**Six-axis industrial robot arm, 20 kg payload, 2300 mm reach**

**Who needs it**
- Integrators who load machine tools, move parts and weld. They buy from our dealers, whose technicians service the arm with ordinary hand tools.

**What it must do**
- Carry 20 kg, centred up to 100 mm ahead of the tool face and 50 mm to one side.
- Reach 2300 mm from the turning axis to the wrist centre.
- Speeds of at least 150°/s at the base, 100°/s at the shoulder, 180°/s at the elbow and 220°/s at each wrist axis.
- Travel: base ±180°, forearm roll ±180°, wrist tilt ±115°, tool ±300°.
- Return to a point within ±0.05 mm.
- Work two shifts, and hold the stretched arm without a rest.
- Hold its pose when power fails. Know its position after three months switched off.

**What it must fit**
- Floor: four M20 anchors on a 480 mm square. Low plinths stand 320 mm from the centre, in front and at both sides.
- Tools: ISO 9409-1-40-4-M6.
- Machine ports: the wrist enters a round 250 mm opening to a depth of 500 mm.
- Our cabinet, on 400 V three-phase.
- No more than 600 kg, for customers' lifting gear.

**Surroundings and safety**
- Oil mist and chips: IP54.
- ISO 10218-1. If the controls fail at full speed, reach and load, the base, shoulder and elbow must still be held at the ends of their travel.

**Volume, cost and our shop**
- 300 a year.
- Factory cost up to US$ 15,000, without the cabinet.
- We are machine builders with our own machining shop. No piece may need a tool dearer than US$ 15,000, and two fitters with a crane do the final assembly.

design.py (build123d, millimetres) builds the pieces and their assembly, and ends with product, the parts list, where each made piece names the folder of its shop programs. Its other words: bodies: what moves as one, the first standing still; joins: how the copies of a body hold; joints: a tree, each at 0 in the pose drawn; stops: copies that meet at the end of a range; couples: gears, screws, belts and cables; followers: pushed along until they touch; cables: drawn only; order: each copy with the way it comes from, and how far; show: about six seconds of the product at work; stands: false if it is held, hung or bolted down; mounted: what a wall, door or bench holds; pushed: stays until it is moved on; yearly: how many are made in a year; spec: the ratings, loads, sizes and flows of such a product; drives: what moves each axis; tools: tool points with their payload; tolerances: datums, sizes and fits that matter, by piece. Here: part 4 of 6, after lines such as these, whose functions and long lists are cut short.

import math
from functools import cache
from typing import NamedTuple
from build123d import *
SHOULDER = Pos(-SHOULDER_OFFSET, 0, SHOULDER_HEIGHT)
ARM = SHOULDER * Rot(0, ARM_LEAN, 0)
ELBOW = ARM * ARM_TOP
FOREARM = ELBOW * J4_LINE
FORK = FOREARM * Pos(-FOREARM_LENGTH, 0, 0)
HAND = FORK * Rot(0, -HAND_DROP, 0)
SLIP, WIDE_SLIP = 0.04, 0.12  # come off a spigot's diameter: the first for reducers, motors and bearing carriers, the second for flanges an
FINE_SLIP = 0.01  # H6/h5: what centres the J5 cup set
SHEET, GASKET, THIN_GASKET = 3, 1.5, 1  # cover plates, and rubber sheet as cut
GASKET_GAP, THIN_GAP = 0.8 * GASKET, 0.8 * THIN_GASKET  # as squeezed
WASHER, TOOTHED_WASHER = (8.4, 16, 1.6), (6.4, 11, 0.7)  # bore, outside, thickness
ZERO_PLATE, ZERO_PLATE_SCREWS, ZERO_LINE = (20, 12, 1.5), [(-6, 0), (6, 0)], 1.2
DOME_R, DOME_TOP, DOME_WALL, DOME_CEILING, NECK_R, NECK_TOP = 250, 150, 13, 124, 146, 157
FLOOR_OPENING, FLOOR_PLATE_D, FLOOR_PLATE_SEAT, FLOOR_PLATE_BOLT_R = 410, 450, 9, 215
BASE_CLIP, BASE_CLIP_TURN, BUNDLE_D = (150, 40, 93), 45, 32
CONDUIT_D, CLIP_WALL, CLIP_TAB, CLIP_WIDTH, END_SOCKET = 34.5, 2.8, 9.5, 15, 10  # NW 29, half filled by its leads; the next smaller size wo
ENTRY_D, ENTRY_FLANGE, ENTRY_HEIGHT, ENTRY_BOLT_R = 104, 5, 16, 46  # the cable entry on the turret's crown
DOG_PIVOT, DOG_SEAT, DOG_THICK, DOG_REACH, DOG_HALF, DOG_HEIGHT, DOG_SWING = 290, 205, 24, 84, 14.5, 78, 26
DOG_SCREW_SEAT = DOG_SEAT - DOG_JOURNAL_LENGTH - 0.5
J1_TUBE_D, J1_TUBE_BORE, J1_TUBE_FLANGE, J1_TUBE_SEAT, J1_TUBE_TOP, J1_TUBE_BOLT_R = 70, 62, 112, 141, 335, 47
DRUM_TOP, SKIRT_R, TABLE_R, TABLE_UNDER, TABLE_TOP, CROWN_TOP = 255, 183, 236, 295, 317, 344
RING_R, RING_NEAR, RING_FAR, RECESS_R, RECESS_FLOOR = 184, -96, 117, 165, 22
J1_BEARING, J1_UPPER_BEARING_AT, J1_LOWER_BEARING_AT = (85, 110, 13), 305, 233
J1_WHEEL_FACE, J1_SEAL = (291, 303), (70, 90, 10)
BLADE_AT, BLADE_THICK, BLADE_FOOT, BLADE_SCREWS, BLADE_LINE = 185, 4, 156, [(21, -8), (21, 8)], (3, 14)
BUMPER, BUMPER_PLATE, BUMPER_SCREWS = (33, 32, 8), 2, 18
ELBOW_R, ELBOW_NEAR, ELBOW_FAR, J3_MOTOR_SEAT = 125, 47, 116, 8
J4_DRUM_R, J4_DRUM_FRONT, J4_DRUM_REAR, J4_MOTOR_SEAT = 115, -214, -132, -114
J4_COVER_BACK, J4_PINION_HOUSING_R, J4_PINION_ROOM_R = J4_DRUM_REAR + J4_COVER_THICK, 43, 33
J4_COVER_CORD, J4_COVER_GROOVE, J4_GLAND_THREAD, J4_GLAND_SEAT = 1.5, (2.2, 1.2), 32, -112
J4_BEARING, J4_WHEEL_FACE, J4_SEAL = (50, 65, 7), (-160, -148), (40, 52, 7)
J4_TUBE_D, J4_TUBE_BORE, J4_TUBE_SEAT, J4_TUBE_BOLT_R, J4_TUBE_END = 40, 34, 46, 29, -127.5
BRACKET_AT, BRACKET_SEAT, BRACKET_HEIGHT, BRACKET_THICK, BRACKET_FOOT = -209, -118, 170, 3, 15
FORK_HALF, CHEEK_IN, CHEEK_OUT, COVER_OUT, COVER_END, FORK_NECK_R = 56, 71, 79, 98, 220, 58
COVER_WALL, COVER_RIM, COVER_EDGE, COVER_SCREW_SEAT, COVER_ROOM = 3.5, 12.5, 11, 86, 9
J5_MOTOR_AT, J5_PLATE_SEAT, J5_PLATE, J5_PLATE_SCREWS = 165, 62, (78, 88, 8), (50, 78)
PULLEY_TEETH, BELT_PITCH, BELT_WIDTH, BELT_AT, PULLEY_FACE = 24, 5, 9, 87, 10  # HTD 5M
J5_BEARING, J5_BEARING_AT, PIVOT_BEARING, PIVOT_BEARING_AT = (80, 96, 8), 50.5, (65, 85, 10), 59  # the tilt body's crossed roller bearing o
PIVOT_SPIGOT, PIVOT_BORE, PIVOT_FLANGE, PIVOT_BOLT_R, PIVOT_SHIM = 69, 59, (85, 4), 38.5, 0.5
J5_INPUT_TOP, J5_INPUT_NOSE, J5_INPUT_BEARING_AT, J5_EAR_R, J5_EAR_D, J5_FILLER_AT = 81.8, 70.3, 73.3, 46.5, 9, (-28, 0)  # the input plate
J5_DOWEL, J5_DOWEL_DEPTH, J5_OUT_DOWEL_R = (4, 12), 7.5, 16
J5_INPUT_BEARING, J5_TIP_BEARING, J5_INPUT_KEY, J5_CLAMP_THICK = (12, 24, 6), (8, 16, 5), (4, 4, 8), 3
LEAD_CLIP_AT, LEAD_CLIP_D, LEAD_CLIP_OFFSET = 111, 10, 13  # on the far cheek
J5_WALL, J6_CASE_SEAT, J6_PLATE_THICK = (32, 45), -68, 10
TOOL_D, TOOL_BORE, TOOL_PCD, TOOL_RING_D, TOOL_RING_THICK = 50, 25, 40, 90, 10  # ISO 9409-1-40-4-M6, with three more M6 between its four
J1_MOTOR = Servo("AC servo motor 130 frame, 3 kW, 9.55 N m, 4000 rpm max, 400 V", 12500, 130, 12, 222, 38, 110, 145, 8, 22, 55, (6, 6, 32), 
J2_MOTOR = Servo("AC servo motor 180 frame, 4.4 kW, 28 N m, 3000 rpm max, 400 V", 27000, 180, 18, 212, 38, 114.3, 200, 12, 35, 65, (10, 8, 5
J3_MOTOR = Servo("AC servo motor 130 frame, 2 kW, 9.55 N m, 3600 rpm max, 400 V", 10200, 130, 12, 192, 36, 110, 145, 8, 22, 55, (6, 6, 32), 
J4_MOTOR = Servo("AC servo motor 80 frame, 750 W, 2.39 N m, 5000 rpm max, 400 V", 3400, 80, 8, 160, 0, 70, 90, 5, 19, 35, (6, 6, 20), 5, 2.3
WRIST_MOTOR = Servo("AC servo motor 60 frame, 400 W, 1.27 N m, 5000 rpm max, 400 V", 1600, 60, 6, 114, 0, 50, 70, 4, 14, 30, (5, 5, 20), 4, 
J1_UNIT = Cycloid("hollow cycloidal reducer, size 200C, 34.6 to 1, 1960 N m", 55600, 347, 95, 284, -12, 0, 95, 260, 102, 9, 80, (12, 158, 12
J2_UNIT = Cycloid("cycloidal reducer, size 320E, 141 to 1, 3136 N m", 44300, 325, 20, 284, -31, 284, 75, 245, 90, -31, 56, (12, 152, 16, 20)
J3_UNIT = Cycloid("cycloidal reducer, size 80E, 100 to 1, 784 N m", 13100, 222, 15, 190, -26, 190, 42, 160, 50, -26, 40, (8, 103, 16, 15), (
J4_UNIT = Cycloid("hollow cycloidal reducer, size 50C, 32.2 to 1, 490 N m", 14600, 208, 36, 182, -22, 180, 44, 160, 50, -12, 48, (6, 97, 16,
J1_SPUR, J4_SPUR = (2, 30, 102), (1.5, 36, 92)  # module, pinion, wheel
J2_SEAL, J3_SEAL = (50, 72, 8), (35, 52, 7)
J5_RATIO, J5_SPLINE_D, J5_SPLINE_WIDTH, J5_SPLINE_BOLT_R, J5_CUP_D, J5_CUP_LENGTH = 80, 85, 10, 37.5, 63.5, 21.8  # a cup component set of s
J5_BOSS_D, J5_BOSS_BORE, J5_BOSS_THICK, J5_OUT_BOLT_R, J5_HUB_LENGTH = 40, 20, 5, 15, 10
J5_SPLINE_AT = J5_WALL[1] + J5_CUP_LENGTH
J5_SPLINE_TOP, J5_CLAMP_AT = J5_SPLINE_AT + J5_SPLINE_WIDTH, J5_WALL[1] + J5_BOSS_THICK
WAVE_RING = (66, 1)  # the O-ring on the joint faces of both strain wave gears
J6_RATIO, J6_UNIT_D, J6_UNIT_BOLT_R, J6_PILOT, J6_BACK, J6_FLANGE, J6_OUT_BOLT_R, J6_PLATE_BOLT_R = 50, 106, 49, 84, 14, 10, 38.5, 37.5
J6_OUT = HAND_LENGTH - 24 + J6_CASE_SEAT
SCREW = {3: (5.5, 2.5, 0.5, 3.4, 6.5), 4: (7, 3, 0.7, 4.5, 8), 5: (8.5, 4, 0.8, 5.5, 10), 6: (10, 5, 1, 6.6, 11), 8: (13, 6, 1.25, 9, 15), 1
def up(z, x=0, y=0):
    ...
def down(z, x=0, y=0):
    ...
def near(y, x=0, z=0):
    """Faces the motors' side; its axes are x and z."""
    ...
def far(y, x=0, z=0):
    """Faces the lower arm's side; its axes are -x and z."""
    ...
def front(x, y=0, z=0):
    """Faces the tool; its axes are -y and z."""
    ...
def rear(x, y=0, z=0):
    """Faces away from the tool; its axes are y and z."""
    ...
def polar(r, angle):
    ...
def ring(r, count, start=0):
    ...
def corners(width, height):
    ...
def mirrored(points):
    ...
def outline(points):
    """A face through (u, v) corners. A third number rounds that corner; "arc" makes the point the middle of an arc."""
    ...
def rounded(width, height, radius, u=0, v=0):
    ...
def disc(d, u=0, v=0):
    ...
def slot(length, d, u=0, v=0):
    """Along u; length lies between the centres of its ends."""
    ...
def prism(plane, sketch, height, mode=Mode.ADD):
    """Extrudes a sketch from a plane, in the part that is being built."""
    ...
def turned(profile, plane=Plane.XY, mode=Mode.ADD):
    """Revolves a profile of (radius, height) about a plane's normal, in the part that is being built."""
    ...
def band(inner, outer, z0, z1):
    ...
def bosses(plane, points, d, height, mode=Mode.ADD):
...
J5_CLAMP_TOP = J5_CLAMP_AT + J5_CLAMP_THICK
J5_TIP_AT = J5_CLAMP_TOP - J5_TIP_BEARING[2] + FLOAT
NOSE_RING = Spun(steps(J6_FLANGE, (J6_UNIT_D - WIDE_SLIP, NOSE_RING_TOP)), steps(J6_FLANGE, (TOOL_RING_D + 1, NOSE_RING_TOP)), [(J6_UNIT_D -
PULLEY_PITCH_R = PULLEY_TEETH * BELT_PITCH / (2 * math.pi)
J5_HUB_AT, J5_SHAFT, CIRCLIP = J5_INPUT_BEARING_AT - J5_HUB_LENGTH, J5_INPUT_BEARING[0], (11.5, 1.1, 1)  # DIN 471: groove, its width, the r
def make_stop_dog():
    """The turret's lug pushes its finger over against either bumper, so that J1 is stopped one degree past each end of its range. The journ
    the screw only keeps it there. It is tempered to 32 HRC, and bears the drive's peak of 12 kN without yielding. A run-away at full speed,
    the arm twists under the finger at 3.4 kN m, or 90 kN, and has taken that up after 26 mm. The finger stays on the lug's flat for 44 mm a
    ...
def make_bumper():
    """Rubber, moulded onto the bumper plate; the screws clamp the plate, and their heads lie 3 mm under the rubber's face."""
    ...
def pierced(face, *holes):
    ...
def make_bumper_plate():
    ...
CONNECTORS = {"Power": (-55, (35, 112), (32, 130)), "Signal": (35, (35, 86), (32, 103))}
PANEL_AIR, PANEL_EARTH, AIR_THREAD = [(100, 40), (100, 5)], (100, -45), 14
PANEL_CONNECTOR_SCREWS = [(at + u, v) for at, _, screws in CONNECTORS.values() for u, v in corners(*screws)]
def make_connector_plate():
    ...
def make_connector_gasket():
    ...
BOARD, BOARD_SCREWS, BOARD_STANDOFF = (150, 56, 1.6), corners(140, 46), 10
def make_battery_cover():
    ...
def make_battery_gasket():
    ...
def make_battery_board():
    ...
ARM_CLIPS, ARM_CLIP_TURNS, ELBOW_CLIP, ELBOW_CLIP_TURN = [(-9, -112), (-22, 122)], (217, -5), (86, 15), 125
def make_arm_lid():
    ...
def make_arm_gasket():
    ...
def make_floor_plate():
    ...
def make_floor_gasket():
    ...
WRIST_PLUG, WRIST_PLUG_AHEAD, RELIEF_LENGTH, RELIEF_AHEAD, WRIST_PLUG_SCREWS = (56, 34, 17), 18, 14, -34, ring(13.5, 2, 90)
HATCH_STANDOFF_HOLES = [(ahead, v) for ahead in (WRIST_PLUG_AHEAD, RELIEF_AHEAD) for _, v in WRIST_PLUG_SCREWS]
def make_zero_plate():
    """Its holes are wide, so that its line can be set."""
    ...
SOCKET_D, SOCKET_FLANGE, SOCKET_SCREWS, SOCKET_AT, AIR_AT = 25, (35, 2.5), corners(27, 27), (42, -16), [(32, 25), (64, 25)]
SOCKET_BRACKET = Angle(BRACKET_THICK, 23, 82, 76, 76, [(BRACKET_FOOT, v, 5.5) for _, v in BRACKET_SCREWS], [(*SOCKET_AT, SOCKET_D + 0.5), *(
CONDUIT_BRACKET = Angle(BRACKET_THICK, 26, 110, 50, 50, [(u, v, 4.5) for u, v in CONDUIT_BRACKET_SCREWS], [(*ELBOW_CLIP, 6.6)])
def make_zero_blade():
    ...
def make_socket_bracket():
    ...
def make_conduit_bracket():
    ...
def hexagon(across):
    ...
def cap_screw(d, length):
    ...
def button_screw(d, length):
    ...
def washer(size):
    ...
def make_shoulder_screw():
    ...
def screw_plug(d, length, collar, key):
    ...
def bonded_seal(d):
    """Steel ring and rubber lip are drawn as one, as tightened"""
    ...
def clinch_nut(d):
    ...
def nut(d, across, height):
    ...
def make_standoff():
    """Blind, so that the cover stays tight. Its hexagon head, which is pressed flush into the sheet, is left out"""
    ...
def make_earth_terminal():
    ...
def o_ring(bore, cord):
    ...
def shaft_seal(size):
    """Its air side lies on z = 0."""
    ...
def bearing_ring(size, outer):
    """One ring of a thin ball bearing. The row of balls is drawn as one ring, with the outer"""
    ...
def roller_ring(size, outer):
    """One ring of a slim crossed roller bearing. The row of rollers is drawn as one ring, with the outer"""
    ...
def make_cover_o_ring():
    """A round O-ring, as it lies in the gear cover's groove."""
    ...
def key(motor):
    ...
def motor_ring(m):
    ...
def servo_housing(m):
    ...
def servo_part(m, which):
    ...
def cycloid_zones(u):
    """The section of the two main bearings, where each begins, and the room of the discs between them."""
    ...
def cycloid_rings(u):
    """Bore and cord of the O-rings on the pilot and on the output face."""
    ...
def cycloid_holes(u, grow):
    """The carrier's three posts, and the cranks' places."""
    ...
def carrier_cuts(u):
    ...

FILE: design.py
@cache
def cycloid_part(u, which):
    section, bearings, (z0, z1) = cycloid_zones(u)
    r, crank_d = u.out_d / 2, round(0.085 * u.out_d)
    shaft = (u.gear_face[1], u.out - 8) if u.sun_bearing else (u.carrier_back + 5, u.gear_face[0])
    with BuildPart() as part:
        if which == "case":
            nose = [(u.body / 2, u.flange), (u.body / 2, u.front)] if u.body else []
            foot = [(u.skirt[0] / 2, 0), (u.skirt[0] / 2, u.skirt[1], 1), (u.d / 2, u.skirt[1])] if u.skirt else [(u.d / 2, 0)]
            turned([(r + 0.4, u.back), (u.pilot / 2 - 1, u.back), (u.pilot / 2 - SLIP / 2, u.back + 1), (u.pilot / 2 - SLIP / 2, 0), *foot, (u.d / 2, u.flange, 1), *nose, (r + 0.4, u.front)])
            turned(band(cycloid_rings(u)[0][0], u.pilot + 1, -8, -4), mode=Mode.SUBTRACT)
            if u.sun_bearing:
                turned(band(0, 2 * u.crank_r + tip(u.module, u.crank) + 3, u.back, u.carrier_back), mode=Mode.SUBTRACT)
            for z in bearings:
                turned(band(0, 2 * r + section, z, z + section), mode=Mode.SUBTRACT)
            d, _, _, head = u.case_bolts
            machine(screw_seats("case bolts", up(u.flange), case_bolts(u), d, head, u.flange - head))
        elif which == "bearings":
            for z in bearings:
                turned([(*p, 1.5) for p in band(2 * r - section + 0.06, 2 * r + section, z + 0.02, z + section - 0.02)])
        elif which == "discs":
            posts, cranks = cycloid_holes(u, 2)
            for z, shift in ((z0, 0.3), ((z0 + z1) / 2 + 0.25, -0.3)):
                prism(up(z), pierced(disc(2 * r, shift) - posts, (cranks, crank_d + 0.1), ([(0, 0)], u.bore)), (z1 - z0) / 2 - 0.25)
        elif which == "crank":
            prism(up(u.gear_face[0]), gear(u.module, u.crank), u.gear_face[1] - u.gear_face[0])
            turned(band(0, crank_d - 0.06, *shaft))
        else:
            turned([(u.bore / 2, u.carrier_back), (r - SLIP / 2, u.carrier_back), (r - SLIP / 2, u.out - 0.5), (r - 0.5, u.out), (u.bore / 2, u.out)])
            posts, cranks = cycloid_holes(u, 0)
            prism(up(z0), disc(u.d) - posts, z1 - z0, Mode.SUBTRACT)
            for z in bearings:
                turned(band(2 * r - section, u.d, z, z + section), mode=Mode.SUBTRACT)
            turned(band(cycloid_rings(u)[1][0] - 0.3, cycloid_rings(u)[1][0] + 5, u.out - 1.55, u.out), mode=Mode.SUBTRACT)
            bosses(up(shaft[0] - 0.1), cranks, crank_d, shaft[1] - shaft[0] + 0.2, Mode.SUBTRACT)
            if u.sun_bearing:
                turned(band(0, u.sun_bearing[1], u.carrier_back, u.carrier_back + u.sun_bearing[2]), mode=Mode.SUBTRACT)
                turned(band(0, u.sun_bearing[1] - 0.4 * (u.sun_bearing[1] - u.sun_bearing[0]) + 1, u.carrier_back, u.carrier_back + u.sun_bearing[2] + 1), mode=Mode.SUBTRACT)
            else:
                bosses(up(u.gear_face[0] - 0.5), cranks, tip(u.module, u.crank) + 1, u.out, Mode.SUBTRACT)
            if u is J1_UNIT:
                bosses(up(u.out), [(0, 112)], 8, z1 - u.out, Mode.SUBTRACT)  # grease way
            machine(carrier_cuts(u))
    return part.part


def rollers(r, z, size):
    return [(r - size, z), (r, z - size), (r + size, z), (r, z + size)]


def wave_ring_groove(z, into):
    turned(band(WAVE_RING[0] - 0.1, WAVE_RING[0] + 2.9, *sorted((z, z + into * 0.8 * WAVE_RING[1]))), mode=Mode.SUBTRACT)


def j5_reducer(which):
    """A cup component set of size 25, with a rigid wave generator."""
    r, boss, wall = J5_CUP_D / 2 - 0.2, J5_BOSS_D / 2, 0.8
    with BuildPart() as part:
        if which == "circular spline":
            spin(Spun(steps(J5_SPLINE_AT, (J5_SPLINE_D - FINE_SLIP, J5_SPLINE_TOP)), steps(J5_SPLINE_AT, (J5_CUP_D + 0.1, J5_SPLINE_TOP))))
            wave_ring_groove(J5_SPLINE_AT, 1)
            wave_ring_groove(J5_SPLINE_TOP, -1)
            bosses(up(J5_SPLINE_AT), J5_SPLINE_BOLTS, SCREW[4][3], J5_SPLINE_WIDTH, Mode.SUBTRACT)
        elif which == "flexspline":
            floor, lip = J5_CLAMP_AT - 2, J5_SPLINE_TOP - 0.7
            turned([(J5_BOSS_BORE / 2, J5_WALL[1]), (boss, J5_WALL[1]), (boss, floor - wall), (r, floor - wall, 3), (r, lip), (r - wall, lip), (r - wall, floor, 3 - wall), (boss, floor), (boss, J5_CLAMP_AT), (J5_BOSS_BORE / 2, J5_CLAMP_AT)])
            bosses(up(J5_WALL[1]), J5_OUT_BOLTS, SCREW[5][3], J5_BOSS_THICK, Mode.SUBTRACT)
            bosses(up(J5_WALL[1]), J5_OUT_DOWELS, J5_DOWEL[0], J5_BOSS_THICK, Mode.SUBTRACT)
        else:
            cam, top, web, end = r - wall - 0.05, J5_SPLINE_TOP - 0.7, J5_INPUT_NOSE - 1, J5_INPUT_BEARING_AT
            turned([(J5_SHAFT / 2, J5_HUB_AT), (10, J5_HUB_AT), (10, J5_SPLINE_AT), (cam, J5_SPLINE_AT), (cam, top), (17, top), (17, web), (9.5, web), (9.5, end - 1), (8, end - 1), (8, end), (J5_SHAFT / 2, end)])
            keyway(J5_SHAFT, J5_INPUT_KEY, J5_HUB_AT, end)
    return part.part


def j6_reducer_cuts(which):
    return {"case": [tapped("motor plate screws", down(-J6_BACK), J6_PLATE_BOLTS, 4, 8), drilled("case screws", up(J6_FLANGE), J6_CASE_BOLTS, 4.5, J6_FLANGE + 1), sunk("heads", up(J6_FLANGE), J6_CASE_BOLTS, 7.4, 4.2)],
            "output": [tapped("flange screws", up(J6_OUT), J6_OUT_BOLTS, 4, 9)]}.get(which, [])


def j6_reducer(which):
    """A strain wave unit of size 25; its flange's seat lies on z = 0."""
    with BuildPart() as part:
        if which == "case":
            turned([(32, -J6_BACK), (J6_PILOT / 2 - SLIP / 2, -J6_BACK), (J6_PILOT / 2 - SLIP / 2, 0), (J6_UNIT_D / 2 - 0.1, 0), (J6_UNIT_D / 2 - 0.1, J6_FLANGE), (38.1, J6_FLANGE), (38.1, -0.5), (32, -0.5)])
            wave_ring_groove(-J6_BACK, 1)
        elif which == "output":
            turned([(6, 16), (31, 16), (31, -11), (31.8, -11), (31.8, 0), (38, 0), (38, J6_FLANGE + 1), (TOOL_RING_D / 2, J6_FLANGE + 1), (TOOL_RING_D / 2, J6_OUT, 0.5), (30, J6_OUT), (30, J6_OUT - 3), (6, J6_OUT - 3)])
            wave_ring_groove(J6_OUT, -1)
        elif which == "wave generator":
            turned([(7, -13), (13, -13), (13, -11), (30.95, -11), (30.95, -2), (13, -2), (13, 9), (2.25, 9), (2.25, 6), (7, 6)])
            keyway(WRIST_MOTOR.shaft, WRIST_MOTOR.key, -14, 6)
        else:
            turned(rollers(38, 5, 3.5))
        if which in ("case", "output"):
            turned(rollers(38, 5, 3.54 if which == "output" else 3.5), mode=Mode.SUBTRACT)
        machine(j6_reducer_cuts(which))
    return part.part


def make_belt():
    """HTD 450-5M-9, round the reducer's pulley at the origin and the motor's along +x."""
    r, arc = PULLEY_PITCH_R, math.pi * PULLEY_PITCH_R

    def point(s, h):
        if s < J5_MOTOR_AT:
            return s, r + h
        if s < J5_MOTOR_AT + arc:
            u, v = polar(r + h, 90 - math.degrees((s - J5_MOTOR_AT) / r))
            return J5_MOTOR_AT + u, v
        if s < 2 * J5_MOTOR_AT + arc:
            return 2 * J5_MOTOR_AT + arc - s, -r - h
        return polar(r + h, -90 - math.degrees((s - 2 * J5_MOTOR_AT - arc) / r))

    tooth = [(-1.5, -0.53), (-1.4, -1.7), (-0.7, -2.5), (0.7, -2.5), (1.4, -1.7), (1.5, -0.53)]
    teeth = outline([point((k + 0.5) * BELT_PITCH + s, h) for k in range(round(2 * (J5_MOTOR_AT + arc) / BELT_PITCH)) for s, h in tooth])
    with BuildPart() as part:
        prism(up(-BELT_WIDTH / 2), slot(J5_MOTOR_AT, 2 * r + 2.4, J5_MOTOR_AT / 2) - teeth, BELT_WIDTH)
    return part.part


def heavy_connector(name):
    """A bulkhead housing with its contact insert and two locking levers."""
    _, (width, length), screws = CONNECTORS[name]
    half = length / 2
    with BuildPart() as part:
        extrude(pierced(rounded(width + 8, screws[1] + 10, 4), (corners(*screws), 4.5)), amount=4)
        prism(up(4), rounded(width + 8, length + 6, 6), 24)
        prism(up(28), rounded(width + 1, length - 1, 4), -8, Mode.SUBTRACT)
        prism(up(0), rounded(width - 1, length - 8, 2), -16)
        for end in (-1, 1):
            lever = outline([(end * (half + u), *rest) for u, *rest in ((-20, 10, 4), (0, 8, 4), (10, 30), (28, 34, 2), (24, 44, 2), (-12, 40, 3), (-6, 26))])
            for x in (-24, 21.5):
                prism(rear(x), lever, 2.5)
            bosses(rear(-22), [(end * (half + 21), 38)], 8, 44)
    return part.part


def make_air_union():
    """Its hexagon bears on z = 0."""
    with BuildPart() as part:
        prism(up(0), hexagon(20), 4)
        turned([(0, -16), (AIR_THREAD / 2, -16), (AIR_THREAD / 2, 0), (9, 0), (9, 16, 1.5), (5, 16), (5, 18), (7.5, 18), (7.5, 20, 0.8), (0, 20)])
        bosses(up(20), [(0, 0)], 6, -36, Mode.SUBTRACT)
    return part.part


def make_user_socket():
    """With its cap on; its flange bears on z = 0."""
    with BuildPart() as part:
        extrude(pierced(rounded(SOCKET_FLANGE[0], SOCKET_FLANGE[0], 4), (SOCKET_SCREWS, SCREW[3][3])), amount=SOCKET_FLANGE[1])
        turned([(0, -14), (SOCKET_D / 2, -14), (SOCKET_D / 2, 5), (SOCKET_D / 2 + 2, 5), (SOCKET_D / 2 + 2, 18, 1.5), (0, 18)])
    return part.part


def gland(d, across, height, holes):
    """holes: diameter and place of each lead in its sealing insert."""
    with BuildPart() as part:
        prism(up(0), hexagon(across), height / 4)
        turned([(0, -8), (d / 2, -8), (d / 2, 0), (across / 2 - 0.5, 0), (across / 2 - 0.5, height, 3), (0, height)])
        for lead, u, v in holes:
            bosses(up(height), [(u, v)], lead + 0.2, -height - 8, Mode.SUBTRACT)
    return part.part


# Each lead's diameter, and its place in the bundle that is laced for J1; the last eleven go on in the conduit, whose middle lies at CONDUIT_MIDDLE
LEADS = {"J1 power": (10.5, -6.8, -8.3), "J1 encoder": (4.5, -12.5, -2.3), "J2 power": (12, -6.6, 7.4), "J2 encoder": (4.5, -13.5, 2.4), "earth": (5, 1.1, -13.4),
         "J3 power": (9, 8.8, 7.4), "J3 encoder": (4.5, -8.1, -0.8), "J4 power": (7, 5.5, -3.2), "J4 encoder": (4.5, 0.8, -8.4), "user": (6.5, 6.2, -10.2), "air 1": (6, 1.9, 10.8), "air 2": (6, 11.3, -6.4),
         "J5 power": (7, 12.5, 0.1), "J5 encoder": (4.5, -0.4, -3.9), "J6 power": (7, 1.9, 3), "J6 encoder": (4.5, -3.3, -0.2)}
CONDUIT_MIDDLE, ENTRY_SPREAD = 3, 1.6
WRIST_LEADS = {"J5 power": (-4, 3.4), "J5 encoder": (-4, -4), "J6 power": (4, 3.4), "J6 encoder": (4, -4)}  # their places in the J4 gland and in the wrist's plug
J4_GLAND_HEIGHT, FLYING_LEAD = 31, {"power": 5.5, "encoder": 4.5}


def make_cable_entry():
    """A split frame with a rubber insert for each lead, so that the harness goes in with its plugs on. It seals the J1 tube's mouth, and grips the leads above the twist."""
    with BuildPart() as part:
        turned([(0, -7), (J1_TUBE_D / 2 + 1.9, -7), (J1_TUBE_D / 2 + 1.9, 0), (ENTRY_D / 2, 0), (ENTRY_D / 2, ENTRY_FLANGE), (J1_TUBE_D / 2 + 2, ENTRY_FLANGE), (J1_TUBE_D / 2 + 2, ENTRY_HEIGHT, 2), (0, ENTRY_HEIGHT)])
        bosses(up(0), ENTRY_SCREWS, SCREW[5][3], ENTRY_FLANGE, Mode.SUBTRACT)
        for d, u, v in LEADS.values():
            bosses(up(-7), [(-ENTRY_SPREAD * v, ENTRY_SPREAD * u)], d + 0.2, ENTRY_HEIGHT + 7, Mode.SUBTRACT)
    return part.part


def make_wrist_plug():
    """Socket and plug are drawn as one, mated"""
    with BuildPart() as part:
        extrude(pierced(rounded(*WRIST_PLUG[:2], 3), (WRIST_PLUG_SCREWS, SCREW[3][3])), amount=WRIST_PLUG[2])
    return part.part


def make_strain_relief():
    """A split block whose rubber insert grips each lead's sheath; the leads run along x. Halves and insert are drawn as one, as tightened"""
    with BuildPart() as part:
        extrude(pierced(rounded(RELIEF_LENGTH, WRIST_PLUG[1], 3), (WRIST_PLUG_SCREWS, SCREW[3][3])), amount=WRIST_PLUG[2])
        for name, (u, v) in WRIST_LEADS.items():
            bosses(rear(-RELIEF_LENGTH / 2), [(-v, WRIST_PLUG[2] / 2 - u)], LEADS[name][0] + 0.1, RELIEF_LENGTH, Mode.SUBTRACT)
    return part.part


GUIDE_FOOT, GUIDE_WIDTH, GUIDE_BORE, GUIDE_D, GUIDE_TURNS = 10, 16, 38, 48, (33, -12)
GUIDE_MIDDLE = GUIDE_FOOT + GUIDE_D / 2


def conduit_guide(which):
    """A split ring that swivels on a stud; the conduit runs along y, and slides and leans in its flared bore."""
    with BuildPart() as part:
        if which == "stud":
            prism(up(0), hexagon(19), GUIDE_FOOT - 5)
            turned([(0, -12), (4, -12), (4, GUIDE_FOOT - 2), (6, GUIDE_FOOT - 2), (6, GUIDE_FOOT), (0, GUIDE_FOOT)])
        else:
            turned([(0, GUIDE_FOOT - 4.9), (9.5, GUIDE_FOOT - 4.9), (9.5, GUIDE_FOOT + 2), (0, GUIDE_FOOT + 2)])
            middle, half, mouth = near(0, 0, GUIDE_MIDDLE), GUIDE_WIDTH / 2, GUIDE_BORE / 2 + 3
            turned(band(0, GUIDE_D, -half, half), middle)
            turned([(0, -half - 2), (mouth, -half - 2), (mouth, -half), (GUIDE_BORE / 2, 0, "arc"), (mouth, half), (mouth, half + 2), (0, half + 2)], middle, Mode.SUBTRACT)
            turned([(0, 0), (4.05, 0), (4.05, GUIDE_FOOT - 2.05), (6.05, GUIDE_FOOT - 2.05), (6.05, GUIDE_FOOT + 0.05), (0, GUIDE_FOOT + 0.05)], mode=Mode.SUBTRACT)
    return part.part


def clip(d, wall=CLIP_WALL, tab=CLIP_TAB, width=CLIP_WIDTH, hole=6.4, thick=2):
    """A loop clamp; its two legs lie on z = 0 and what it holds runs along y."""
    offset, height = d / 2 + tab, d / 2 + wall + 0.1
    with BuildPart() as part:
        extrude(pierced(rounded(offset + width / 2, width, 2, offset / 2 - width / 4), ([(0, 0)], hole)), amount=thick)
        bosses(near(width / 2), [(offset, height)], d + 2 * wall, width)
        bosses(near(width / 2), [(offset, height)], d + 0.2, width, Mode.SUBTRACT)
    return part.part


def make_conduit_end():
    """It snaps onto the conduit's last corrugations, stands against the clip so that the conduit can't be pulled back, and leads the cables out over a round lip."""
    r = CONDUIT_D / 2 + 0.1
    with BuildPart() as part:
        turned([(r, 0), (r + 2.2, 0), (r + 2.2, END_SOCKET + 3, 1), (r - 2.6, END_SOCKET + 3, 1.5), (r - 2.6, END_SOCKET), (r, END_SOCKET)])
    return part.part


def make_lead_clip():
    return clip(LEAD_CLIP_D, 1.2, LEAD_CLIP_OFFSET - LEAD_CLIP_D / 2, 10, 4.4, 2.4)


# ================================================================ places
def at(frame, plane, z=0):
    return frame * plane.location * Pos(0, 0, z)


def spots(place, points):
    return [place * Pos(u, v) for u, v in points]


def meshed(driver, driver_teeth, place, teeth):
    """Turns a gear's place about its own axis, so that a gap meets the other gear's tooth."""
    there, back = (driver.inverse() * place).position, (place.inverse() * driver).position
    sense = math.copysign(1, Plane(driver).z_dir.dot(Plane(place).z_dir))
    return place * Rot(0, 0, math.degrees(math.atan2(back.Y, back.X)) - (180 - sense * math.degrees(math.atan2(there.Y, there.X)) * driver_teeth) / teeth)


def crank_places(unit, sun, carrier):
    """The first crank is turned to mesh with the sun, and the others stand as it does."""
    places = spots(carrier, ring(unit.crank_r, 3))
    phase = places[0].inverse() * meshed(sun, unit.sun, places[0], unit.crank)
    return [place * phase for place in places]


GROUND, FLIP = Location(), Rot(180, 0, 0)
J1_MOTOR_AT, J2_MOTOR_AT, J3_MOTOR_AT = at(GROUND, J1_MOTOR_ON), at(SHOULDER, J2_MOTOR_ON), at(ELBOW, J3_MOTOR_ON)
J4_MOTOR_AT, J5_MOTOR_PLACE, J6_MOTOR_AT = at(FOREARM, J4_MOTOR_ON), at(FORK, J5_MOTOR_ON), at(HAND, J6_MOTOR_ON)
J1_AT, J2_CASE_AT, J2_CARRIER_AT, J3_AT = at(GROUND, J1_SEAT), at(SHOULDER, J2_SEAT), at(ARM, J2_SEAT), at(ELBOW, J3_SEAT)
J4_AT, J5_AT, J5_OUT_AT, J6_AT = at(FOREARM, J4_SEAT), at(FORK, near(0)), at(HAND, near(0)), at(HAND, J6_SEAT)
J1_CENTRE_AT = meshed(J1_MOTOR_AT, J1_SPUR[1], GROUND, J1_SPUR[2])
J4_CENTRE_AT = meshed(J4_MOTOR_AT, J4_SPUR[1], at(FOREARM, rear(0)), J4_SPUR[2])
CRANKS = {name: crank_places(unit, sun, carrier)
          for name, unit, sun, carrier in (("J1", J1_UNIT, J1_CENTRE_AT, J1_AT), ("J2", J2_UNIT, J2_MOTOR_AT, J2_CARRIER_AT), ("J3", J3_UNIT, J3_MOTOR_AT, J3_AT), ("J4", J4_UNIT, J4_CENTRE_AT, J4_AT))}
J1_BEARINGS_AT = [Pos(0, 0, z) for z in J1_CENTRE.bearings_at]
J4_BEARINGS_AT = [at(FOREARM, rear(x)) for x in J4_CENTRE.bearings_at]
J4_FLANGE_AT, TOOL_AT = J4_AT * Pos(0, 0, J4_UNIT.out), J6_AT * Pos(0, 0, J6_OUT)
DOG_AT = Pos(DOG_PIVOT, 0, DOG_SEAT)
PANEL_AT, CELL_COVER_AT, ARM_LID_PLACE = at(GROUND, PANEL_ON, GASKET_GAP), at(GROUND, CELL_COVER_ON, GASKET_GAP), at(ARM, ARM_LID_ON, GASKET_GAP)
PANEL_FACE, STANDOFFS_AT = PANEL_AT * Pos(0, 0, SHEET), CELL_COVER_AT * Pos(0, 0, SHEET) * FLIP
BOARD_AT = STANDOFFS_AT * Pos(0, 0, BOARD_STANDOFF) * Rot(0, 0, 180)
FLOOR_PLATE_AT, HATCH_PLACE, ENTRY_AT, J4_GLAND_AT = at(GROUND, down(FLOOR_PLATE_SEAT), GASKET_GAP), at(FOREARM, HATCH_ON, GASKET_GAP), Pos(0, 0, CROWN_TOP), at(FOREARM, rear(J4_GLAND_SEAT))
HATCH_STANDOFFS_AT = HATCH_PLACE * Pos(0, 0, SHEET) * FLIP
WRIST_PLUG_AT, RELIEF_AT = (HATCH_STANDOFFS_AT * Pos(ahead, 0, BOARD_STANDOFF) for ahead in (WRIST_PLUG_AHEAD, RELIEF_AHEAD))
# the earth points: body and bare face. A toothed washer lies on it, and the terminal on the washer
EARTHS = [("base", PANEL_AT * Pos(*PANEL_EARTH) * FLIP * Rot(0, 0, 180)), ("base", BASE_EARTH_ON.location), ("turret", TURRET_EARTHS_ON[0].location * Rot(0, 0, 160)),
          ("turret", TURRET_EARTHS_ON[1].location * Rot(0, 0, 85)), ("lower arm", at(ARM, ARM_EARTH_ON) * Rot(0, 0, 90))]
EARTHS_AT, EARTH_NUT_AT = [face * Pos(0, 0, TOOTHED_WASHER[2]) for _, face in EARTHS], PANEL_FACE * Pos(*PANEL_EARTH)
ZERO_PLATES = {"J1": ("base", at(GROUND, J1_ZERO_ON)), "J2": ("turret", at(SHOULDER, J2_ZERO_ON)), "J3": ("lower arm", at(ELBOW, J3_ZERO_ON)), "Elbow": ("elbow", at(ELBOW, ELBOW_ZERO_ON))}
BLADE_PLACE = Plane((-BLADE_AT, 0, DRUM_TOP), (-1, 0, 0), (0, 0, -1)).location
SOCKET_BRACKET_AT = at(ELBOW, near(BRACKET_SEAT, BRACKET_AT, BRACKET_HEIGHT))
SOCKET_PLACE, *ELBOW_AIR = [SOCKET_BRACKET_AT * front(0, y, z).location for z, y in (SOCKET_AT, *AIR_AT)]
AIR_PLACES = [*spots(PANEL_FACE, PANEL_AIR), *ELBOW_AIR]
CONDUIT_BRACKET_AT = at(FOREARM, CONDUIT_BRACKET_ON)
CLIPS_AT = [Pos(*TURRET_CLIP, CROWN_TOP) * Rot(0, 0, TURRET_CLIP_TURN), *(ARM_LID_PLACE * Pos(*spot, SHEET) * Rot(0, 0, turn) for spot, turn in zip(ARM_CLIPS, ARM_CLIP_TURNS)),
            at(CONDUIT_BRACKET_AT, front(0, *ELBOW_CLIP[::-1])) * Rot(0, 0, ELBOW_CLIP_TURN)]
CONDUIT_ENDS_AT = [at(place, near(-CLIP_WIDTH / 2, CONDUIT_D / 2 + CLIP_TAB, CONDUIT_D / 2 + CLIP_WALL + 0.1)) for place in (CLIPS_AT[0], CLIPS_AT[3])]
BASE_CLIP_AT = Pos(*BASE_CLIP) * FLIP * Rot(0, 0, -BASE_CLIP_TURN)
GUIDES_AT = [at(ARM, post) * Rot(0, 0, -turn) for post, turn in zip(GUIDES_ON, GUIDE_TURNS)]
BUMPERS_AT = [*(at(SHOULDER, face) for face in J2_STOPS), *(at(ELBOW, face) for face in J3_STOPS), *(face.location for face in J1_STOPS)]
COVERS_AT = [at(FORK, Plane((0, side * CHEEK_OUT, 0), (1, 0, 0), (0, side, 0))) for side in (-1, 1)]
J5_PLATE_AT = at(FORK, near(-J5_PLATE_SEAT, J5_MOTOR_AT))
MOTOR_PULLEY_AT, BELT_PLACE = J5_MOTOR_PLACE * Pos(0, 0, J5_PLATE_SEAT - BELT_AT) * FLIP, at(FORK, near(-BELT_AT))
PIVOT_AT, J5_FILLER_PLACE, WRIST_SCREWS_AT = at(FORK, far(0)), J5_AT * Pos(*J5_FILLER_AT, J5_INPUT_TOP), spots(at(FOREARM, rear(FOREARM_FRONT + WRIST_FLANGE)), WRIST_BOLTS)

J5_DOWELS_AT = [*spots(J5_OUT_AT * Pos(0, 0, J5_WALL[1] - J5_DOWEL_DEPTH), J5_OUT_DOWELS), *spots(J5_AT * Pos(0, 0, CHEEK_OUT - J5_DOWEL_DEPTH), J5_PLATE_DOWELS)]
# the wrist's bearings: size, place, grams, and the bodies of the outer and the inner ring
WRIST_BEARINGS = {"J5 bearing": (J5_BEARING, J5_AT * Pos(0, 0, J5_BEARING_AT), 110, "hand", "forearm"), "Pivot bearing": (PIVOT_BEARING, PIVOT_AT * Pos(0, 0, PIVOT_BEARING_AT), 128, "hand", "forearm"),
                  "Input bearing": (J5_INPUT_BEARING, J5_AT * Pos(0, 0, J5_INPUT_BEARING_AT), 11, "forearm", "J5 input"), "Tip bearing": (J5_TIP_BEARING, J5_AT * Pos(0, 0, J5_TIP_AT), 4, "hand", "J5 input")}
PLUGS_AT = [at(GROUND, BASE_PLUG_ON), Pos(*J1_FILLER, CROWN_TOP - 3), *spots(at(SHOULDER, near(RECESS_FLOOR), -3), J2_PLUGS), *spots(at(ELBOW, near(ELBOW_NEAR), -3), J3_PLUGS), at(ELBOW, ELBOW_PLUG_ON, -3),
            at(ARM, J3_FILLER_ON, -3), at(FOREARM, J4_DRAIN_ON)]  # two to each of J1 to J4: grease goes in at one, and comes out at the other
LEAD_CLIPS_AT = [at(FORK, LEAD_CLIP_ON), at(HAND, HAND_CLIP_ON)]


def lifted(place, z):
    return place * Pos(0, 0, z)


def motor_screws(body, place, motor, length):
    return body, motor.screw, length, spots(lifted(place, motor.flange), motor_bolts(motor))


def gear_end(place, size):
    return lifted(place, size.face[0]) * FLIP


def end_screw(body, place, size, length, seal=0):
    return body, size.motor.end_screw, length, [lifted(gear_end(place, size), seal)]


def case_screws(body, place, unit, length):
    return body, unit.case_bolts[0], length, spots(lifted(place, unit.case_bolts[3]), case_bolts(unit))


# ISO 4762 screws of class 12.9: body, thread, length, places. All but the earth screws are set with thread-locker.
# In and on aluminium they are tightened only so far that the heads press with under 160 MPa: M4 1.9, M5 5 on steel, and M8 20 N m on washers.
# The J5 spline screws clamp steel to steel at 4 N m, and so hold 330 N m
SCREWS = {
    "J1 tube screw": ("base", 5, 14, spots(Pos(0, 0, J1_TUBE_SEAT + 6), ring(J1_TUBE_BOLT_R, 4, 45))),
    "J1 carrier bolt": ("base", 16, 50, spots(at(GROUND, down(DOME_CEILING + 1)), out_bolts(J1_UNIT))),
    "Base clip screw": ("base", 6, 12, [lifted(BASE_CLIP_AT, 2)]),
    "Panel screw": ("base", 5, 12, spots(PANEL_FACE, PANEL_SCREWS)),
    "Connector screw": ("base", 4, 10, spots(lifted(PANEL_FACE, 4), PANEL_CONNECTOR_SCREWS)),
    "Plate earth screw": ("base", 6, 12, [lifted(EARTHS_AT[0], 1)]),
    "Base earth screw": ("base", 6, 10, [lifted(EARTHS_AT[1], 1)]),
    "Turret earth screw": ("turret", 6, 10, [lifted(place, 1) for place in EARTHS_AT[2:4]]),
    "Arm earth screw": ("lower arm", 6, 10, [lifted(EARTHS_AT[4], 1)]),
    "Battery cover screw": ("base", 5, 12, spots(lifted(CELL_COVER_AT, SHEET), CELL_COVER_SCREWS)),
    "Board screw": ("base", 3, 5, spots(lifted(BOARD_AT, BOARD[2]), BOARD_SCREWS)),
    "J1 case bolt": case_screws("turret", J1_AT, J1_UNIT, 80),
    "J1 motor screw": motor_screws("turret", J1_MOTOR_AT, J1_MOTOR, 25),
    "J1 pinion screw": end_screw("J1 rotor", J1_MOTOR_AT, J1_PINION, 35),
    "Blade screw": ("turret", 5, 12, spots(lifted(BLADE_PLACE, BLADE_THICK), BLADE_SCREWS)),
    "J2 case bolt": case_screws("turret", J2_CASE_AT, J2_UNIT, 40),
    "J2 motor screw": motor_screws("turret", J2_MOTOR_AT, J2_MOTOR, 35),
    "J2 input screw": end_screw("J2 rotor", J2_MOTOR_AT, J2_INPUT, 110, 1),
    "Cable entry screw": ("turret", 5, 12, spots(lifted(ENTRY_AT, ENTRY_FLANGE), ENTRY_SCREWS)),
    "Turret clip screw": ("turret", 6, 12, [lifted(CLIPS_AT[0], 2)]),
    "J2 carrier bolt": ("lower arm", 16, 40, spots(lifted(J2_CARRIER_AT, J2_UNIT.out + J2_PLATE), out_bolts(J2_UNIT))),
    "J3 carrier bolt": ("lower arm", 12, 35, spots(lifted(J3_AT, J3_UNIT.out + J3_PLATE), out_bolts(J3_UNIT))),
    "Arm clip screw": ("lower arm", 6, 10, [lifted(place, 2) for place in CLIPS_AT[1:3]]),
    "J3 case bolt": case_screws("elbow", J3_AT, J3_UNIT, 30),
    "J3 motor screw": motor_screws("elbow", J3_MOTOR_AT, J3_MOTOR, 25),
    "J3 input screw": end_screw("J3 rotor", J3_MOTOR_AT, J3_INPUT, 90, 1),
    "J4 case bolt": case_screws("elbow", J4_AT, J4_UNIT, 25),
    "Gear cover screw": ("elbow", 5, 16, spots(at(FOREARM, rear(J4_COVER_BACK)), J4_COVER_SCREWS)),
    "J4 motor screw": ("elbow", 5, 16, spots(lifted(J4_MOTOR_AT, J4_MOTOR.flange), J4_INNER_SCREWS)),
    "J4 lobe screw": ("elbow", 5, 35, spots(at(FOREARM, rear(J4_MOTOR_SEAT + J4_MOTOR.flange)), J4_LOBE_SCREWS)),
    "J4 pinion screw": end_screw("J4 rotor", J4_MOTOR_AT, J4_PINION, 25),
    "Socket bracket screw": ("elbow", 5, 10, spots(lifted(SOCKET_BRACKET_AT, BRACKET_THICK), [hole[:2] for hole in SOCKET_BRACKET.foot_holes])),
    "Conduit bracket screw": ("elbow", 4, 8, spots(lifted(CONDUIT_BRACKET_AT, BRACKET_THICK), [hole[:2] for hole in CONDUIT_BRACKET.foot_holes])),
    "Elbow clip screw": ("elbow", 6, 12, [lifted(CLIPS_AT[3], 2)]),
    "J4 carrier bolt": ("forearm", 8, 65, spots(lifted(J4_AT, J4_UNIT.carrier_back + J4_UNIT.out_bolts[0]) * FLIP, mirrored(out_bolts(J4_UNIT)))),
    "J4 tube screw": ("forearm", 4, 10, spots(lifted(J4_FLANGE_AT, J4_FLANGE_HUB + 4), ring(J4_TUBE_BOLT_R, 4, 45))),
    "Forearm screw": ("forearm", 8, 20, spots(lifted(J4_FLANGE_AT, 4) * FLIP, FOREARM_BOLTS)),
    "Wrist plug screw": ("forearm", 3, 20, spots(lifted(WRIST_PLUG_AT, WRIST_PLUG[2]), WRIST_PLUG_SCREWS)),
    "Strain relief screw": ("forearm", 3, 20, spots(lifted(RELIEF_AT, WRIST_PLUG[2]), WRIST_PLUG_SCREWS)),
    "J5 spline screw": ("forearm", 4, 20, spots(lifted(J5_AT, J5_INPUT_TOP), J5_SPLINE_BOLTS)),
    "Input plate screw": ("forearm", 4, 10, spots(lifted(J5_AT, J5_INPUT_TOP), J5_EARS)),
    "J5 grease screw": ("forearm", 6, 6, [lifted(J5_FILLER_PLACE, 1)]),
    "Pivot screw": ("forearm", 4, 12, spots(lifted(PIVOT_AT, PIVOT_SEAT + PIVOT_FLANGE[1]), PIVOT_SCREWS)),
    "J5 motor screw": motor_screws("forearm", J5_MOTOR_PLACE, WRIST_MOTOR, 12),
    "J5 plate screw": ("forearm", 4, 16, spots(lifted(J5_PLATE_AT, J5_PLATE[2]), corners(*J5_PLATE_SCREWS))),
    "Near cover screw": ("forearm", 4, 14, spots(lifted(COVERS_AT[0], COVER_SCREW_SEAT - CHEEK_OUT), COVER_SCREWS)),
    "Far cover screw": ("forearm", 4, 14, spots(lifted(COVERS_AT[1], COVER_SCREW_SEAT - CHEEK_OUT), COVER_SCREWS)),
    "Lead clip screw": ("forearm", 4, 10, [lifted(LEAD_CLIPS_AT[0], 2.4)]),
    "Hand clip screw": ("hand", 4, 8, [lifted(LEAD_CLIPS_AT[1], 2.4)]),
    "J5 output screw": ("hand", 5, 16, spots(lifted(J5_OUT_AT, J5_CLAMP_TOP), J5_OUT_BOLTS)),
    "J5 cap screw": ("hand", 3, 10, spots(lifted(J5_OUT_AT, J5_CAP_HEADS), J5_CAP_SCREWS)),
    "J6 case screw": ("hand", 4, 16, spots(lifted(J6_AT, J6_FLANGE - 4.2), J6_CASE_BOLTS)),
    "J6 plate screw": ("hand", 4, 16, spots(J6_MOTOR_AT, J6_PLATE_BOLTS)),
    "J6 motor screw": motor_screws("hand", J6_MOTOR_AT, WRIST_MOTOR, 12),
    "Wave generator screw": ("J6 rotor", 4, 12, [lifted(J6_AT, 9)]),
    "Tool flange screw": ("flange", 4, 12, spots(lifted(TOOL_AT, TOOL_RING_THICK - 4.2), J6_OUT_BOLTS)),
}
# ISO 7380 screws, in the same form
BUTTON_SCREWS = {
    "Floor plate screw": ("base", 5, 12, spots(lifted(FLOOR_PLATE_AT, SHEET), FLOOR_PLATE_SCREWS)),
    "Arm lid screw": ("lower arm", 5, 12, spots(lifted(ARM_LID_PLACE, SHEET), ARM_LID_SCREWS)),
    "Hatch screw": ("forearm", 4, 12, spots(lifted(HATCH_PLACE, SHEET), HATCH_SCREWS)),
    "J5 ring screw": ("forearm", 3, 8, spots(lifted(J5_AT, J5_RING_AT) * FLIP, J5_RING_SCREWS)),
    "Socket screw": ("elbow", 3, 6, spots(lifted(SOCKET_PLACE, SOCKET_FLANGE[1]), SOCKET_SCREWS)),
    **{f"{name} zero screw": (body, 3, 6, spots(lifted(place, ZERO_PLATE[2]), ZERO_PLATE_SCREWS)) for name, (body, place) in ZERO_PLATES.items()},
}
ALL_SCREWS = SCREWS | BUTTON_SCREWS
BUMPER_SCREWS_AT = [spot for place in BUMPERS_AT for spot in spots(lifted(place, BUMPER_PLATE), BUMPER_HOLES)]

# O-rings: body, bore and cord, place. The carriers' faces and the J5 sleeve's also get a bead of liquid sealant round each bolt, which isn't drawn
O_RINGS = {
    "Nose O-ring": ("hand", (NOSE_RING.grooves[0][0], 2), lifted(J6_AT, J6_FLANGE + 3.4)),
    "J1 tube O-ring": ("base", (J1_TUBE.grooves[0][0], 2), Pos(0, 0, J1_TUBE_SEAT - 5.1)),
    "J4 tube O-ring": ("forearm", (J4_TUBE.grooves[0][0], 2), lifted(J4_FLANGE_AT, 10.4)),
    "J5 sleeve O-ring": ("forearm", WAVE_RING, lifted(J5_AT, J5_SPLINE_AT + 0.3)),
    "J5 input O-ring": ("forearm", WAVE_RING, lifted(J5_AT, J5_SPLINE_TOP - 0.3)),
    "J6 plate O-ring": ("hand", WAVE_RING, lifted(J6_AT, 0.3 - J6_BACK)),
    "J6 output O-ring": ("flange", WAVE_RING, lifted(J6_AT, J6_OUT - 0.3)),
    **{f"{name} pilot O-ring": (body, cycloid_rings(unit)[0], lifted(place, -6))
       for name, body, unit, place in (("J1", "turret", J1_UNIT, J1_AT), ("J2", "turret", J2_UNIT, J2_CASE_AT), ("J3", "elbow", J3_UNIT, J3_AT), ("J4", "elbow", J4_UNIT, J4_AT))},
    **{f"{name} output O-ring": (body, cycloid_rings(unit)[1], lifted(place, unit.out - 0.55))
       for name, body, unit, place in (("J1", "base", J1_UNIT, J1_AT), ("J2", "lower arm", J2_UNIT, J2_CARRIER_AT), ("J3", "lower arm", J3_UNIT, J3_AT), ("J4", "forearm", J4_UNIT, J4_AT))},
    **{f"{name} motor O-ring": (body, motor_ring(motor), lifted(place, 0.28 * motor_ring(motor)[1]))
       for name, body, motor, place in (("J1", "turret", J1_MOTOR, J1_MOTOR_AT), ("J2", "turret", J2_MOTOR, J2_MOTOR_AT), ("J3", "elbow", J3_MOTOR, J3_MOTOR_AT), ("J4", "elbow", J4_MOTOR, J4_MOTOR_AT),
                                        ("J6", "hand", WRIST_MOTOR, J6_MOTOR_AT))},
}


def many(places, piece):
    return [place * piece for place in places]


def screws(name):
    _, d, length, places = ALL_SCREWS[name]
    return many(places, (cap_screw if name in SCREWS else button_screw)(d, length))


def wrist_bearing(name, outer):
    size, place, *_ = WRIST_BEARINGS[name]
    return place * (roller_ring if size is J5_BEARING else bearing_ring)(size, outer)


def seal_ring(name):
    return O_RINGS[name][2] * o_ring(*O_RINGS[name][1])


if __name__ == "__main__":
    assembly = Compound(children=[
        GROUND * make_base(),  # Base-1
        lifted(FLOOR_PLATE_AT, -GASKET_GAP) * make_floor_gasket(),  # Floor gasket-1
        FLOOR_PLATE_AT * make_floor_plate(),  # Floor plate-1
        *screws("Floor plate screw"),  # Floor plate screw
        at(GROUND, PANEL_ON) * make_connector_gasket(),  # Connector gasket-1
        PANEL_AT * make_connector_plate(),  # Connector plate-1
        PANEL_FACE * Pos(CONNECTORS["Power"][0], 0) * heavy_connector("Power"),  # Power connector-1
        PANEL_FACE * Pos(CONNECTORS["Signal"][0], 0) * heavy_connector("Signal"),  # Signal connector-1
        *many(spots(PANEL_AT * FLIP, mirrored(PANEL_CONNECTOR_SCREWS)), clinch_nut(4)),  # Connector nut
        *many(EARTHS_AT, make_earth_terminal()),  # Earth terminal
        *many([*(face for _, face in EARTHS), EARTH_NUT_AT], washer(TOOTHED_WASHER)),  # Toothed washer
        lifted(EARTH_NUT_AT, TOOTHED_WASHER[2]) * nut(6, 10, 5.2),  # Earth nut-1
        *screws("Panel screw"),  # Panel screw
        *screws("Connector screw"),  # Connector screw
        *screws("Plate earth screw"),  # Plate earth screw
        *screws("Base earth screw"),  # Base earth screw
        *screws("Turret earth screw"),  # Turret earth screw
        *screws("Arm earth screw"),  # Arm earth screw
        *many([place for _, place in ZERO_PLATES.values()], make_zero_plate()),  # Zero plate
        *screws("J1 zero screw"),  # J1 zero screw
        *screws("J2 zero screw"),  # J2 zero screw
        *screws("J3 zero screw"),  # J3 zero screw
        *screws("Elbow zero screw"),  # Elbow zero screw
        at(GROUND, CELL_COVER_ON) * make_battery_gasket(),  # Battery gasket-1
        CELL_COVER_AT * make_battery_cover(),  # Battery cover-1
        *many(spots(STANDOFFS_AT, BOARD_SCREWS) + spots(HATCH_STANDOFFS_AT, HATCH_STANDOFF_HOLES), make_standoff()),  # Standoff
        BOARD_AT * make_battery_board(),  # Battery board-1
        *screws("Board screw"),  # Board screw
        *screws("Battery cover screw"),  # Battery cover screw
        at(GROUND, CELL_GLAND_ON) * gland(12, 15, 17, [(3, 0, 0)]),  # Gland-1
        BASE_CLIP_AT * clip(BUNDLE_D),  # Harness clamp-1
        *screws("Base clip screw"),  # Base clip screw
        DOG_AT * make_stop_dog(),  # Stop dog-1
        Pos(DOG_PIVOT, 0, DOG_SCREW_SEAT) * make_shoulder_screw(),  # Dog screw-1
        GROUND * make_j1_cable_tube(),  # J1 cable tube-1
        seal_ring("J1 tube O-ring"),  # J1 tube O-ring-1
        *screws("J1 tube screw"),  # J1 tube screw
        J1_AT * cycloid_part(J1_UNIT, "case"),  # J1 reducer case-1
        J1_AT * cycloid_part(J1_UNIT, "bearings"),  # J1 reducer bearings-1
        J1_AT * cycloid_part(J1_UNIT, "carrier"),  # J1 reducer carrier-1
        J1_AT * cycloid_part(J1_UNIT, "discs"),  # J1 reducer discs-1

        *many(CRANKS["J1"], cycloid_part(J1_UNIT, "crank")),  # J1 reducer crank
        *screws("J1 case bolt"),  # J1 case bolt
        *screws("J1 carrier bolt"),  # J1 carrier bolt
        seal_ring("J1 pilot O-ring"),  # J1 pilot O-ring-1
        seal_ring("J1 output O-ring"),  # J1 output O-ring-1
        seal_ring("J1 motor O-ring"),  # J1 motor O-ring-1
        J1_CENTRE_AT * make_j1_centre_gear(),  # J1 centre gear-1
        *many(J1_BEARINGS_AT, bearing_ring(J1_BEARING, True)),  # J1 gear bearing outer ring
        *many(J1_BEARINGS_AT, bearing_ring(J1_BEARING, False)),  # J1 gear bearing inner ring
        GROUND * make_turret(),  # Turret-1
        at(GROUND, down(J1_SEAL_AT)) * shaft_seal(J1_SEAL),  # J1 seal-1
        BLADE_PLACE * make_zero_blade(),  # Zero blade-1
        *screws("Blade screw"),  # Blade screw
        ENTRY_AT * make_cable_entry(),  # Cable entry-1
        *screws("Cable entry screw"),  # Cable entry screw
        J1_MOTOR_AT * servo_housing(J1_MOTOR),  # J1 motor housing-1
        J1_MOTOR_AT * servo_part(J1_MOTOR, "stator"),  # J1 motor stator-1
        J1_MOTOR_AT * servo_part(J1_MOTOR, "bearings"),  # J1 motor bearings-1
        J1_MOTOR_AT * servo_part(J1_MOTOR, "brake"),  # J1 motor brake-1
        J1_MOTOR_AT * servo_part(J1_MOTOR, "encoder"),  # J1 motor encoder-1
        J1_MOTOR_AT * servo_part(J1_MOTOR, "rotor"),  # J1 motor rotor-1
        J1_MOTOR_AT * key(J1_MOTOR),  # J1 key-1
        *screws("J1 motor screw"),  # J1 motor screw
        J1_MOTOR_AT * make_j1_pinion(),  # J1 pinion-1
        *screws("J1 pinion screw"),  # J1 pinion screw
        J2_CASE_AT * cycloid_part(J2_UNIT, "case"),  # J2 reducer case-1
        J2_CASE_AT * cycloid_part(J2_UNIT, "bearings"),  # J2 reducer bearings-1
        J2_CARRIER_AT * cycloid_part(J2_UNIT, "carrier"),  # J2 reducer carrier-1
        J2_CARRIER_AT * cycloid_part(J2_UNIT, "discs"),  # J2 reducer discs-1
        *many(CRANKS["J2"], cycloid_part(J2_UNIT, "crank")),  # J2 reducer crank
        *screws("J2 case bolt"),  # J2 case bolt
        *screws("J2 carrier bolt"),  # J2 carrier bolt
        seal_ring("J2 pilot O-ring"),  # J2 pilot O-ring-1
        seal_ring("J2 output O-ring"),  # J2 output O-ring-1
        seal_ring("J2 motor O-ring"),  # J2 motor O-ring-1
        J2_MOTOR_AT * servo_housing(J2_MOTOR),  # J2 motor housing-1
        J2_MOTOR_AT * servo_part(J2_MOTOR, "stator"),  # J2 motor stator-1
        J2_MOTOR_AT * servo_part(J2_MOTOR, "bearings"),  # J2 motor bearings-1
        J2_MOTOR_AT * servo_part(J2_MOTOR, "brake"),  # J2 motor brake-1
        J2_MOTOR_AT * servo_part(J2_MOTOR, "encoder"),  # J2 motor encoder-1
        J2_MOTOR_AT * servo_part(J2_MOTOR, "rotor"),  # J2 motor rotor-1
        J2_MOTOR_AT * key(J2_MOTOR),  # J2 key-1
        *screws("J2 motor screw"),  # J2 motor screw
        J2_MOTOR_AT * make_j2_input_gear(),  # J2 input gear-1
        *screws("J2 input screw"),  # J2 input screw
        gear_end(J2_MOTOR_AT, J2_INPUT) * bonded_seal(8),  # J2 screw seal-1
        lifted(J2_MOTOR_AT, J2_SEAL[2] - 20) * FLIP * shaft_seal(J2_SEAL),  # J2 seal-1
        ARM * make_lower_arm(),  # Lower arm-1
        *many(GUIDES_AT, conduit_guide("stud")),  # Guide stud
        *many(GUIDES_AT, conduit_guide("ring")),  # Guide ring
        at(ARM, ARM_LID_ON) * make_arm_gasket(),  # Arm gasket-1
        ARM_LID_PLACE * make_arm_lid(),  # Arm lid-1
        *screws("Arm lid screw"),  # Arm lid screw
        *many([place * FLIP for place in spots(ARM_LID_PLACE, ARM_CLIPS)], clinch_nut(6)),  # Arm clip nut
        *many(BUMPERS_AT, make_bumper_plate()),  # Bumper plate
        *many(BUMPERS_AT, make_bumper()),  # Bumper
        *many(BUMPER_SCREWS_AT, button_screw(5, 10)),  # Bumper screw
        J3_AT * cycloid_part(J3_UNIT, "case"),  # J3 reducer case-1
        J3_AT * cycloid_part(J3_UNIT, "bearings"),  # J3 reducer bearings-1
        J3_AT * cycloid_part(J3_UNIT, "carrier"),  # J3 reducer carrier-1
        J3_AT * cycloid_part(J3_UNIT, "discs"),  # J3 reducer discs-1
        *many(CRANKS["J3"], cycloid_part(J3_UNIT, "crank")),  # J3 reducer crank
        *screws("J3 case bolt"),  # J3 case bolt
        *screws("J3 carrier bolt"),  # J3 carrier bolt
        seal_ring("J3 pilot O-ring"),  # J3 pilot O-ring-1
        seal_ring("J3 output O-ring"),  # J3 output O-ring-1
        seal_ring("J3 motor O-ring"),  # J3 motor O-ring-1
        J3_MOTOR_AT * servo_housing(J3_MOTOR),  # J3 motor housing-1
        J3_MOTOR_AT * servo_part(J3_MOTOR, "stator"),  # J3 motor stator-1
        J3_MOTOR_AT * servo_part(J3_MOTOR, "bearings"),  # J3 motor bearings-1
        J3_MOTOR_AT * servo_part(J3_MOTOR, "brake"),  # J3 motor brake-1
        J3_MOTOR_AT * servo_part(J3_MOTOR, "encoder"),  # J3 motor encoder-1
        J3_MOTOR_AT * servo_part(J3_MOTOR, "rotor"),  # J3 motor rotor-1
        J3_MOTOR_AT * key(J3_MOTOR),  # J3 key-1
        *screws("J3 motor screw"),  # J3 motor screw
        J3_MOTOR_AT * make_j3_input_gear(),  # J3 input gear-1
        *screws("J3 input screw"),  # J3 input screw
        gear_end(J3_MOTOR_AT, J3_INPUT) * bonded_seal(6),  # J3 screw seal-1
        lifted(J3_MOTOR_AT, J3_SEAL[2] - 19) * FLIP * shaft_seal(J3_SEAL),  # J3 seal-1
        ELBOW * make_elbow(),  # Elbow-1
        *many(PLUGS_AT, screw_plug(12, 12, 17, 6)),  # Grease plug
        J4_AT * cycloid_part(J4_UNIT, "case"),  # J4 reducer case-1
        J4_AT * cycloid_part(J4_UNIT, "bearings"),  # J4 reducer bearings-1
        J4_AT * cycloid_part(J4_UNIT, "carrier"),  # J4 reducer carrier-1
        J4_AT * cycloid_part(J4_UNIT, "discs"),  # J4 reducer discs-1
        *many(CRANKS["J4"], cycloid_part(J4_UNIT, "crank")),  # J4 reducer crank
        *screws("J4 case bolt"),  # J4 case bolt
        *screws("J4 carrier bolt"),  # J4 carrier bolt
        seal_ring("J4 pilot O-ring"),  # J4 pilot O-ring-1
        seal_ring("J4 output O-ring"),  # J4 output O-ring-1
        seal_ring("J4 motor O-ring"),  # J4 motor O-ring-1
        J4_CENTRE_AT * make_j4_centre_gear(),  # J4 centre gear-1
        *many(J4_BEARINGS_AT, bearing_ring(J4_BEARING, True)),  # J4 gear bearing outer ring
        *many(J4_BEARINGS_AT, bearing_ring(J4_BEARING, False)),  # J4 gear bearing inner ring
        at(FOREARM, front(J4_DRUM_REAR), J4_COVER_CORD / 2 - J4_COVER_GROOVE[1]) * make_cover_o_ring(),  # Gear cover O-ring-1
        FOREARM * make_gear_cover(),  # Gear cover-1
        *screws("Gear cover screw"),  # Gear cover screw
        J4_GLAND_AT * gland(J4_GLAND_THREAD, 36, J4_GLAND_HEIGHT, [(LEADS[name][0], *spot) for name, spot in WRIST_LEADS.items()]),  # J4 gland-1
        at(FOREARM, front(J4_REAR_BEARING_AT + J4_BEARING[2] + J4_SEAL[2] + 3)) * shaft_seal(J4_SEAL),  # J4 seal-1
        J4_MOTOR_AT * servo_housing(J4_MOTOR),  # J4 motor housing-1
        J4_MOTOR_AT * servo_part(J4_MOTOR, "stator"),  # J4 motor stator-1
        J4_MOTOR_AT * servo_part(J4_MOTOR, "bearings"),  # J4 motor bearings-1
        J4_MOTOR_AT * servo_part(J4_MOTOR, "brake"),  # J4 motor brake-1
        J4_MOTOR_AT * servo_part(J4_MOTOR, "encoder"),  # J4 motor encoder-1
        J4_MOTOR_AT * servo_part(J4_MOTOR, "rotor"),  # J4 motor rotor-1
        J4_MOTOR_AT * key(J4_MOTOR),  # J4 key-1
        *screws("J4 motor screw"),  # J4 motor screw
        *screws("J4 lobe screw"),  # J4 lobe screw
        J4_MOTOR_AT * make_j4_pinion(),  # J4 pinion-1
        *screws("J4 pinion screw"),  # J4 pinion screw
        SOCKET_BRACKET_AT * make_socket_bracket(),  # Socket bracket-1
        *screws("Socket bracket screw"),  # Socket bracket screw
        SOCKET_PLACE * make_user_socket(),  # User socket-1
        *screws("Socket screw"),  # Socket screw
        *many(AIR_PLACES, make_air_union()),  # Air union
        *many([lifted(place, -thick - 4) for place, thick in zip(AIR_PLACES, (SHEET, SHEET, BRACKET_THICK, BRACKET_THICK))], nut(AIR_THREAD, 17, 4)),  # Union nut
        CONDUIT_BRACKET_AT * make_conduit_bracket(),  # Conduit bracket-1
        *screws("Conduit bracket screw"),  # Conduit bracket screw
        *many(CLIPS_AT, clip(CONDUIT_D)),  # Clip
        *many(CONDUIT_ENDS_AT, make_conduit_end()),  # Conduit end
        *screws("Turret clip screw"),  # Turret clip screw
        *screws("Arm clip screw"),  # Arm clip screw
        *screws("Elbow clip screw"),  # Elbow clip screw
        lifted(CLIPS_AT[3], -BRACKET_THICK - 5.2) * nut(6, 10, 5.2),  # Clip nut-1
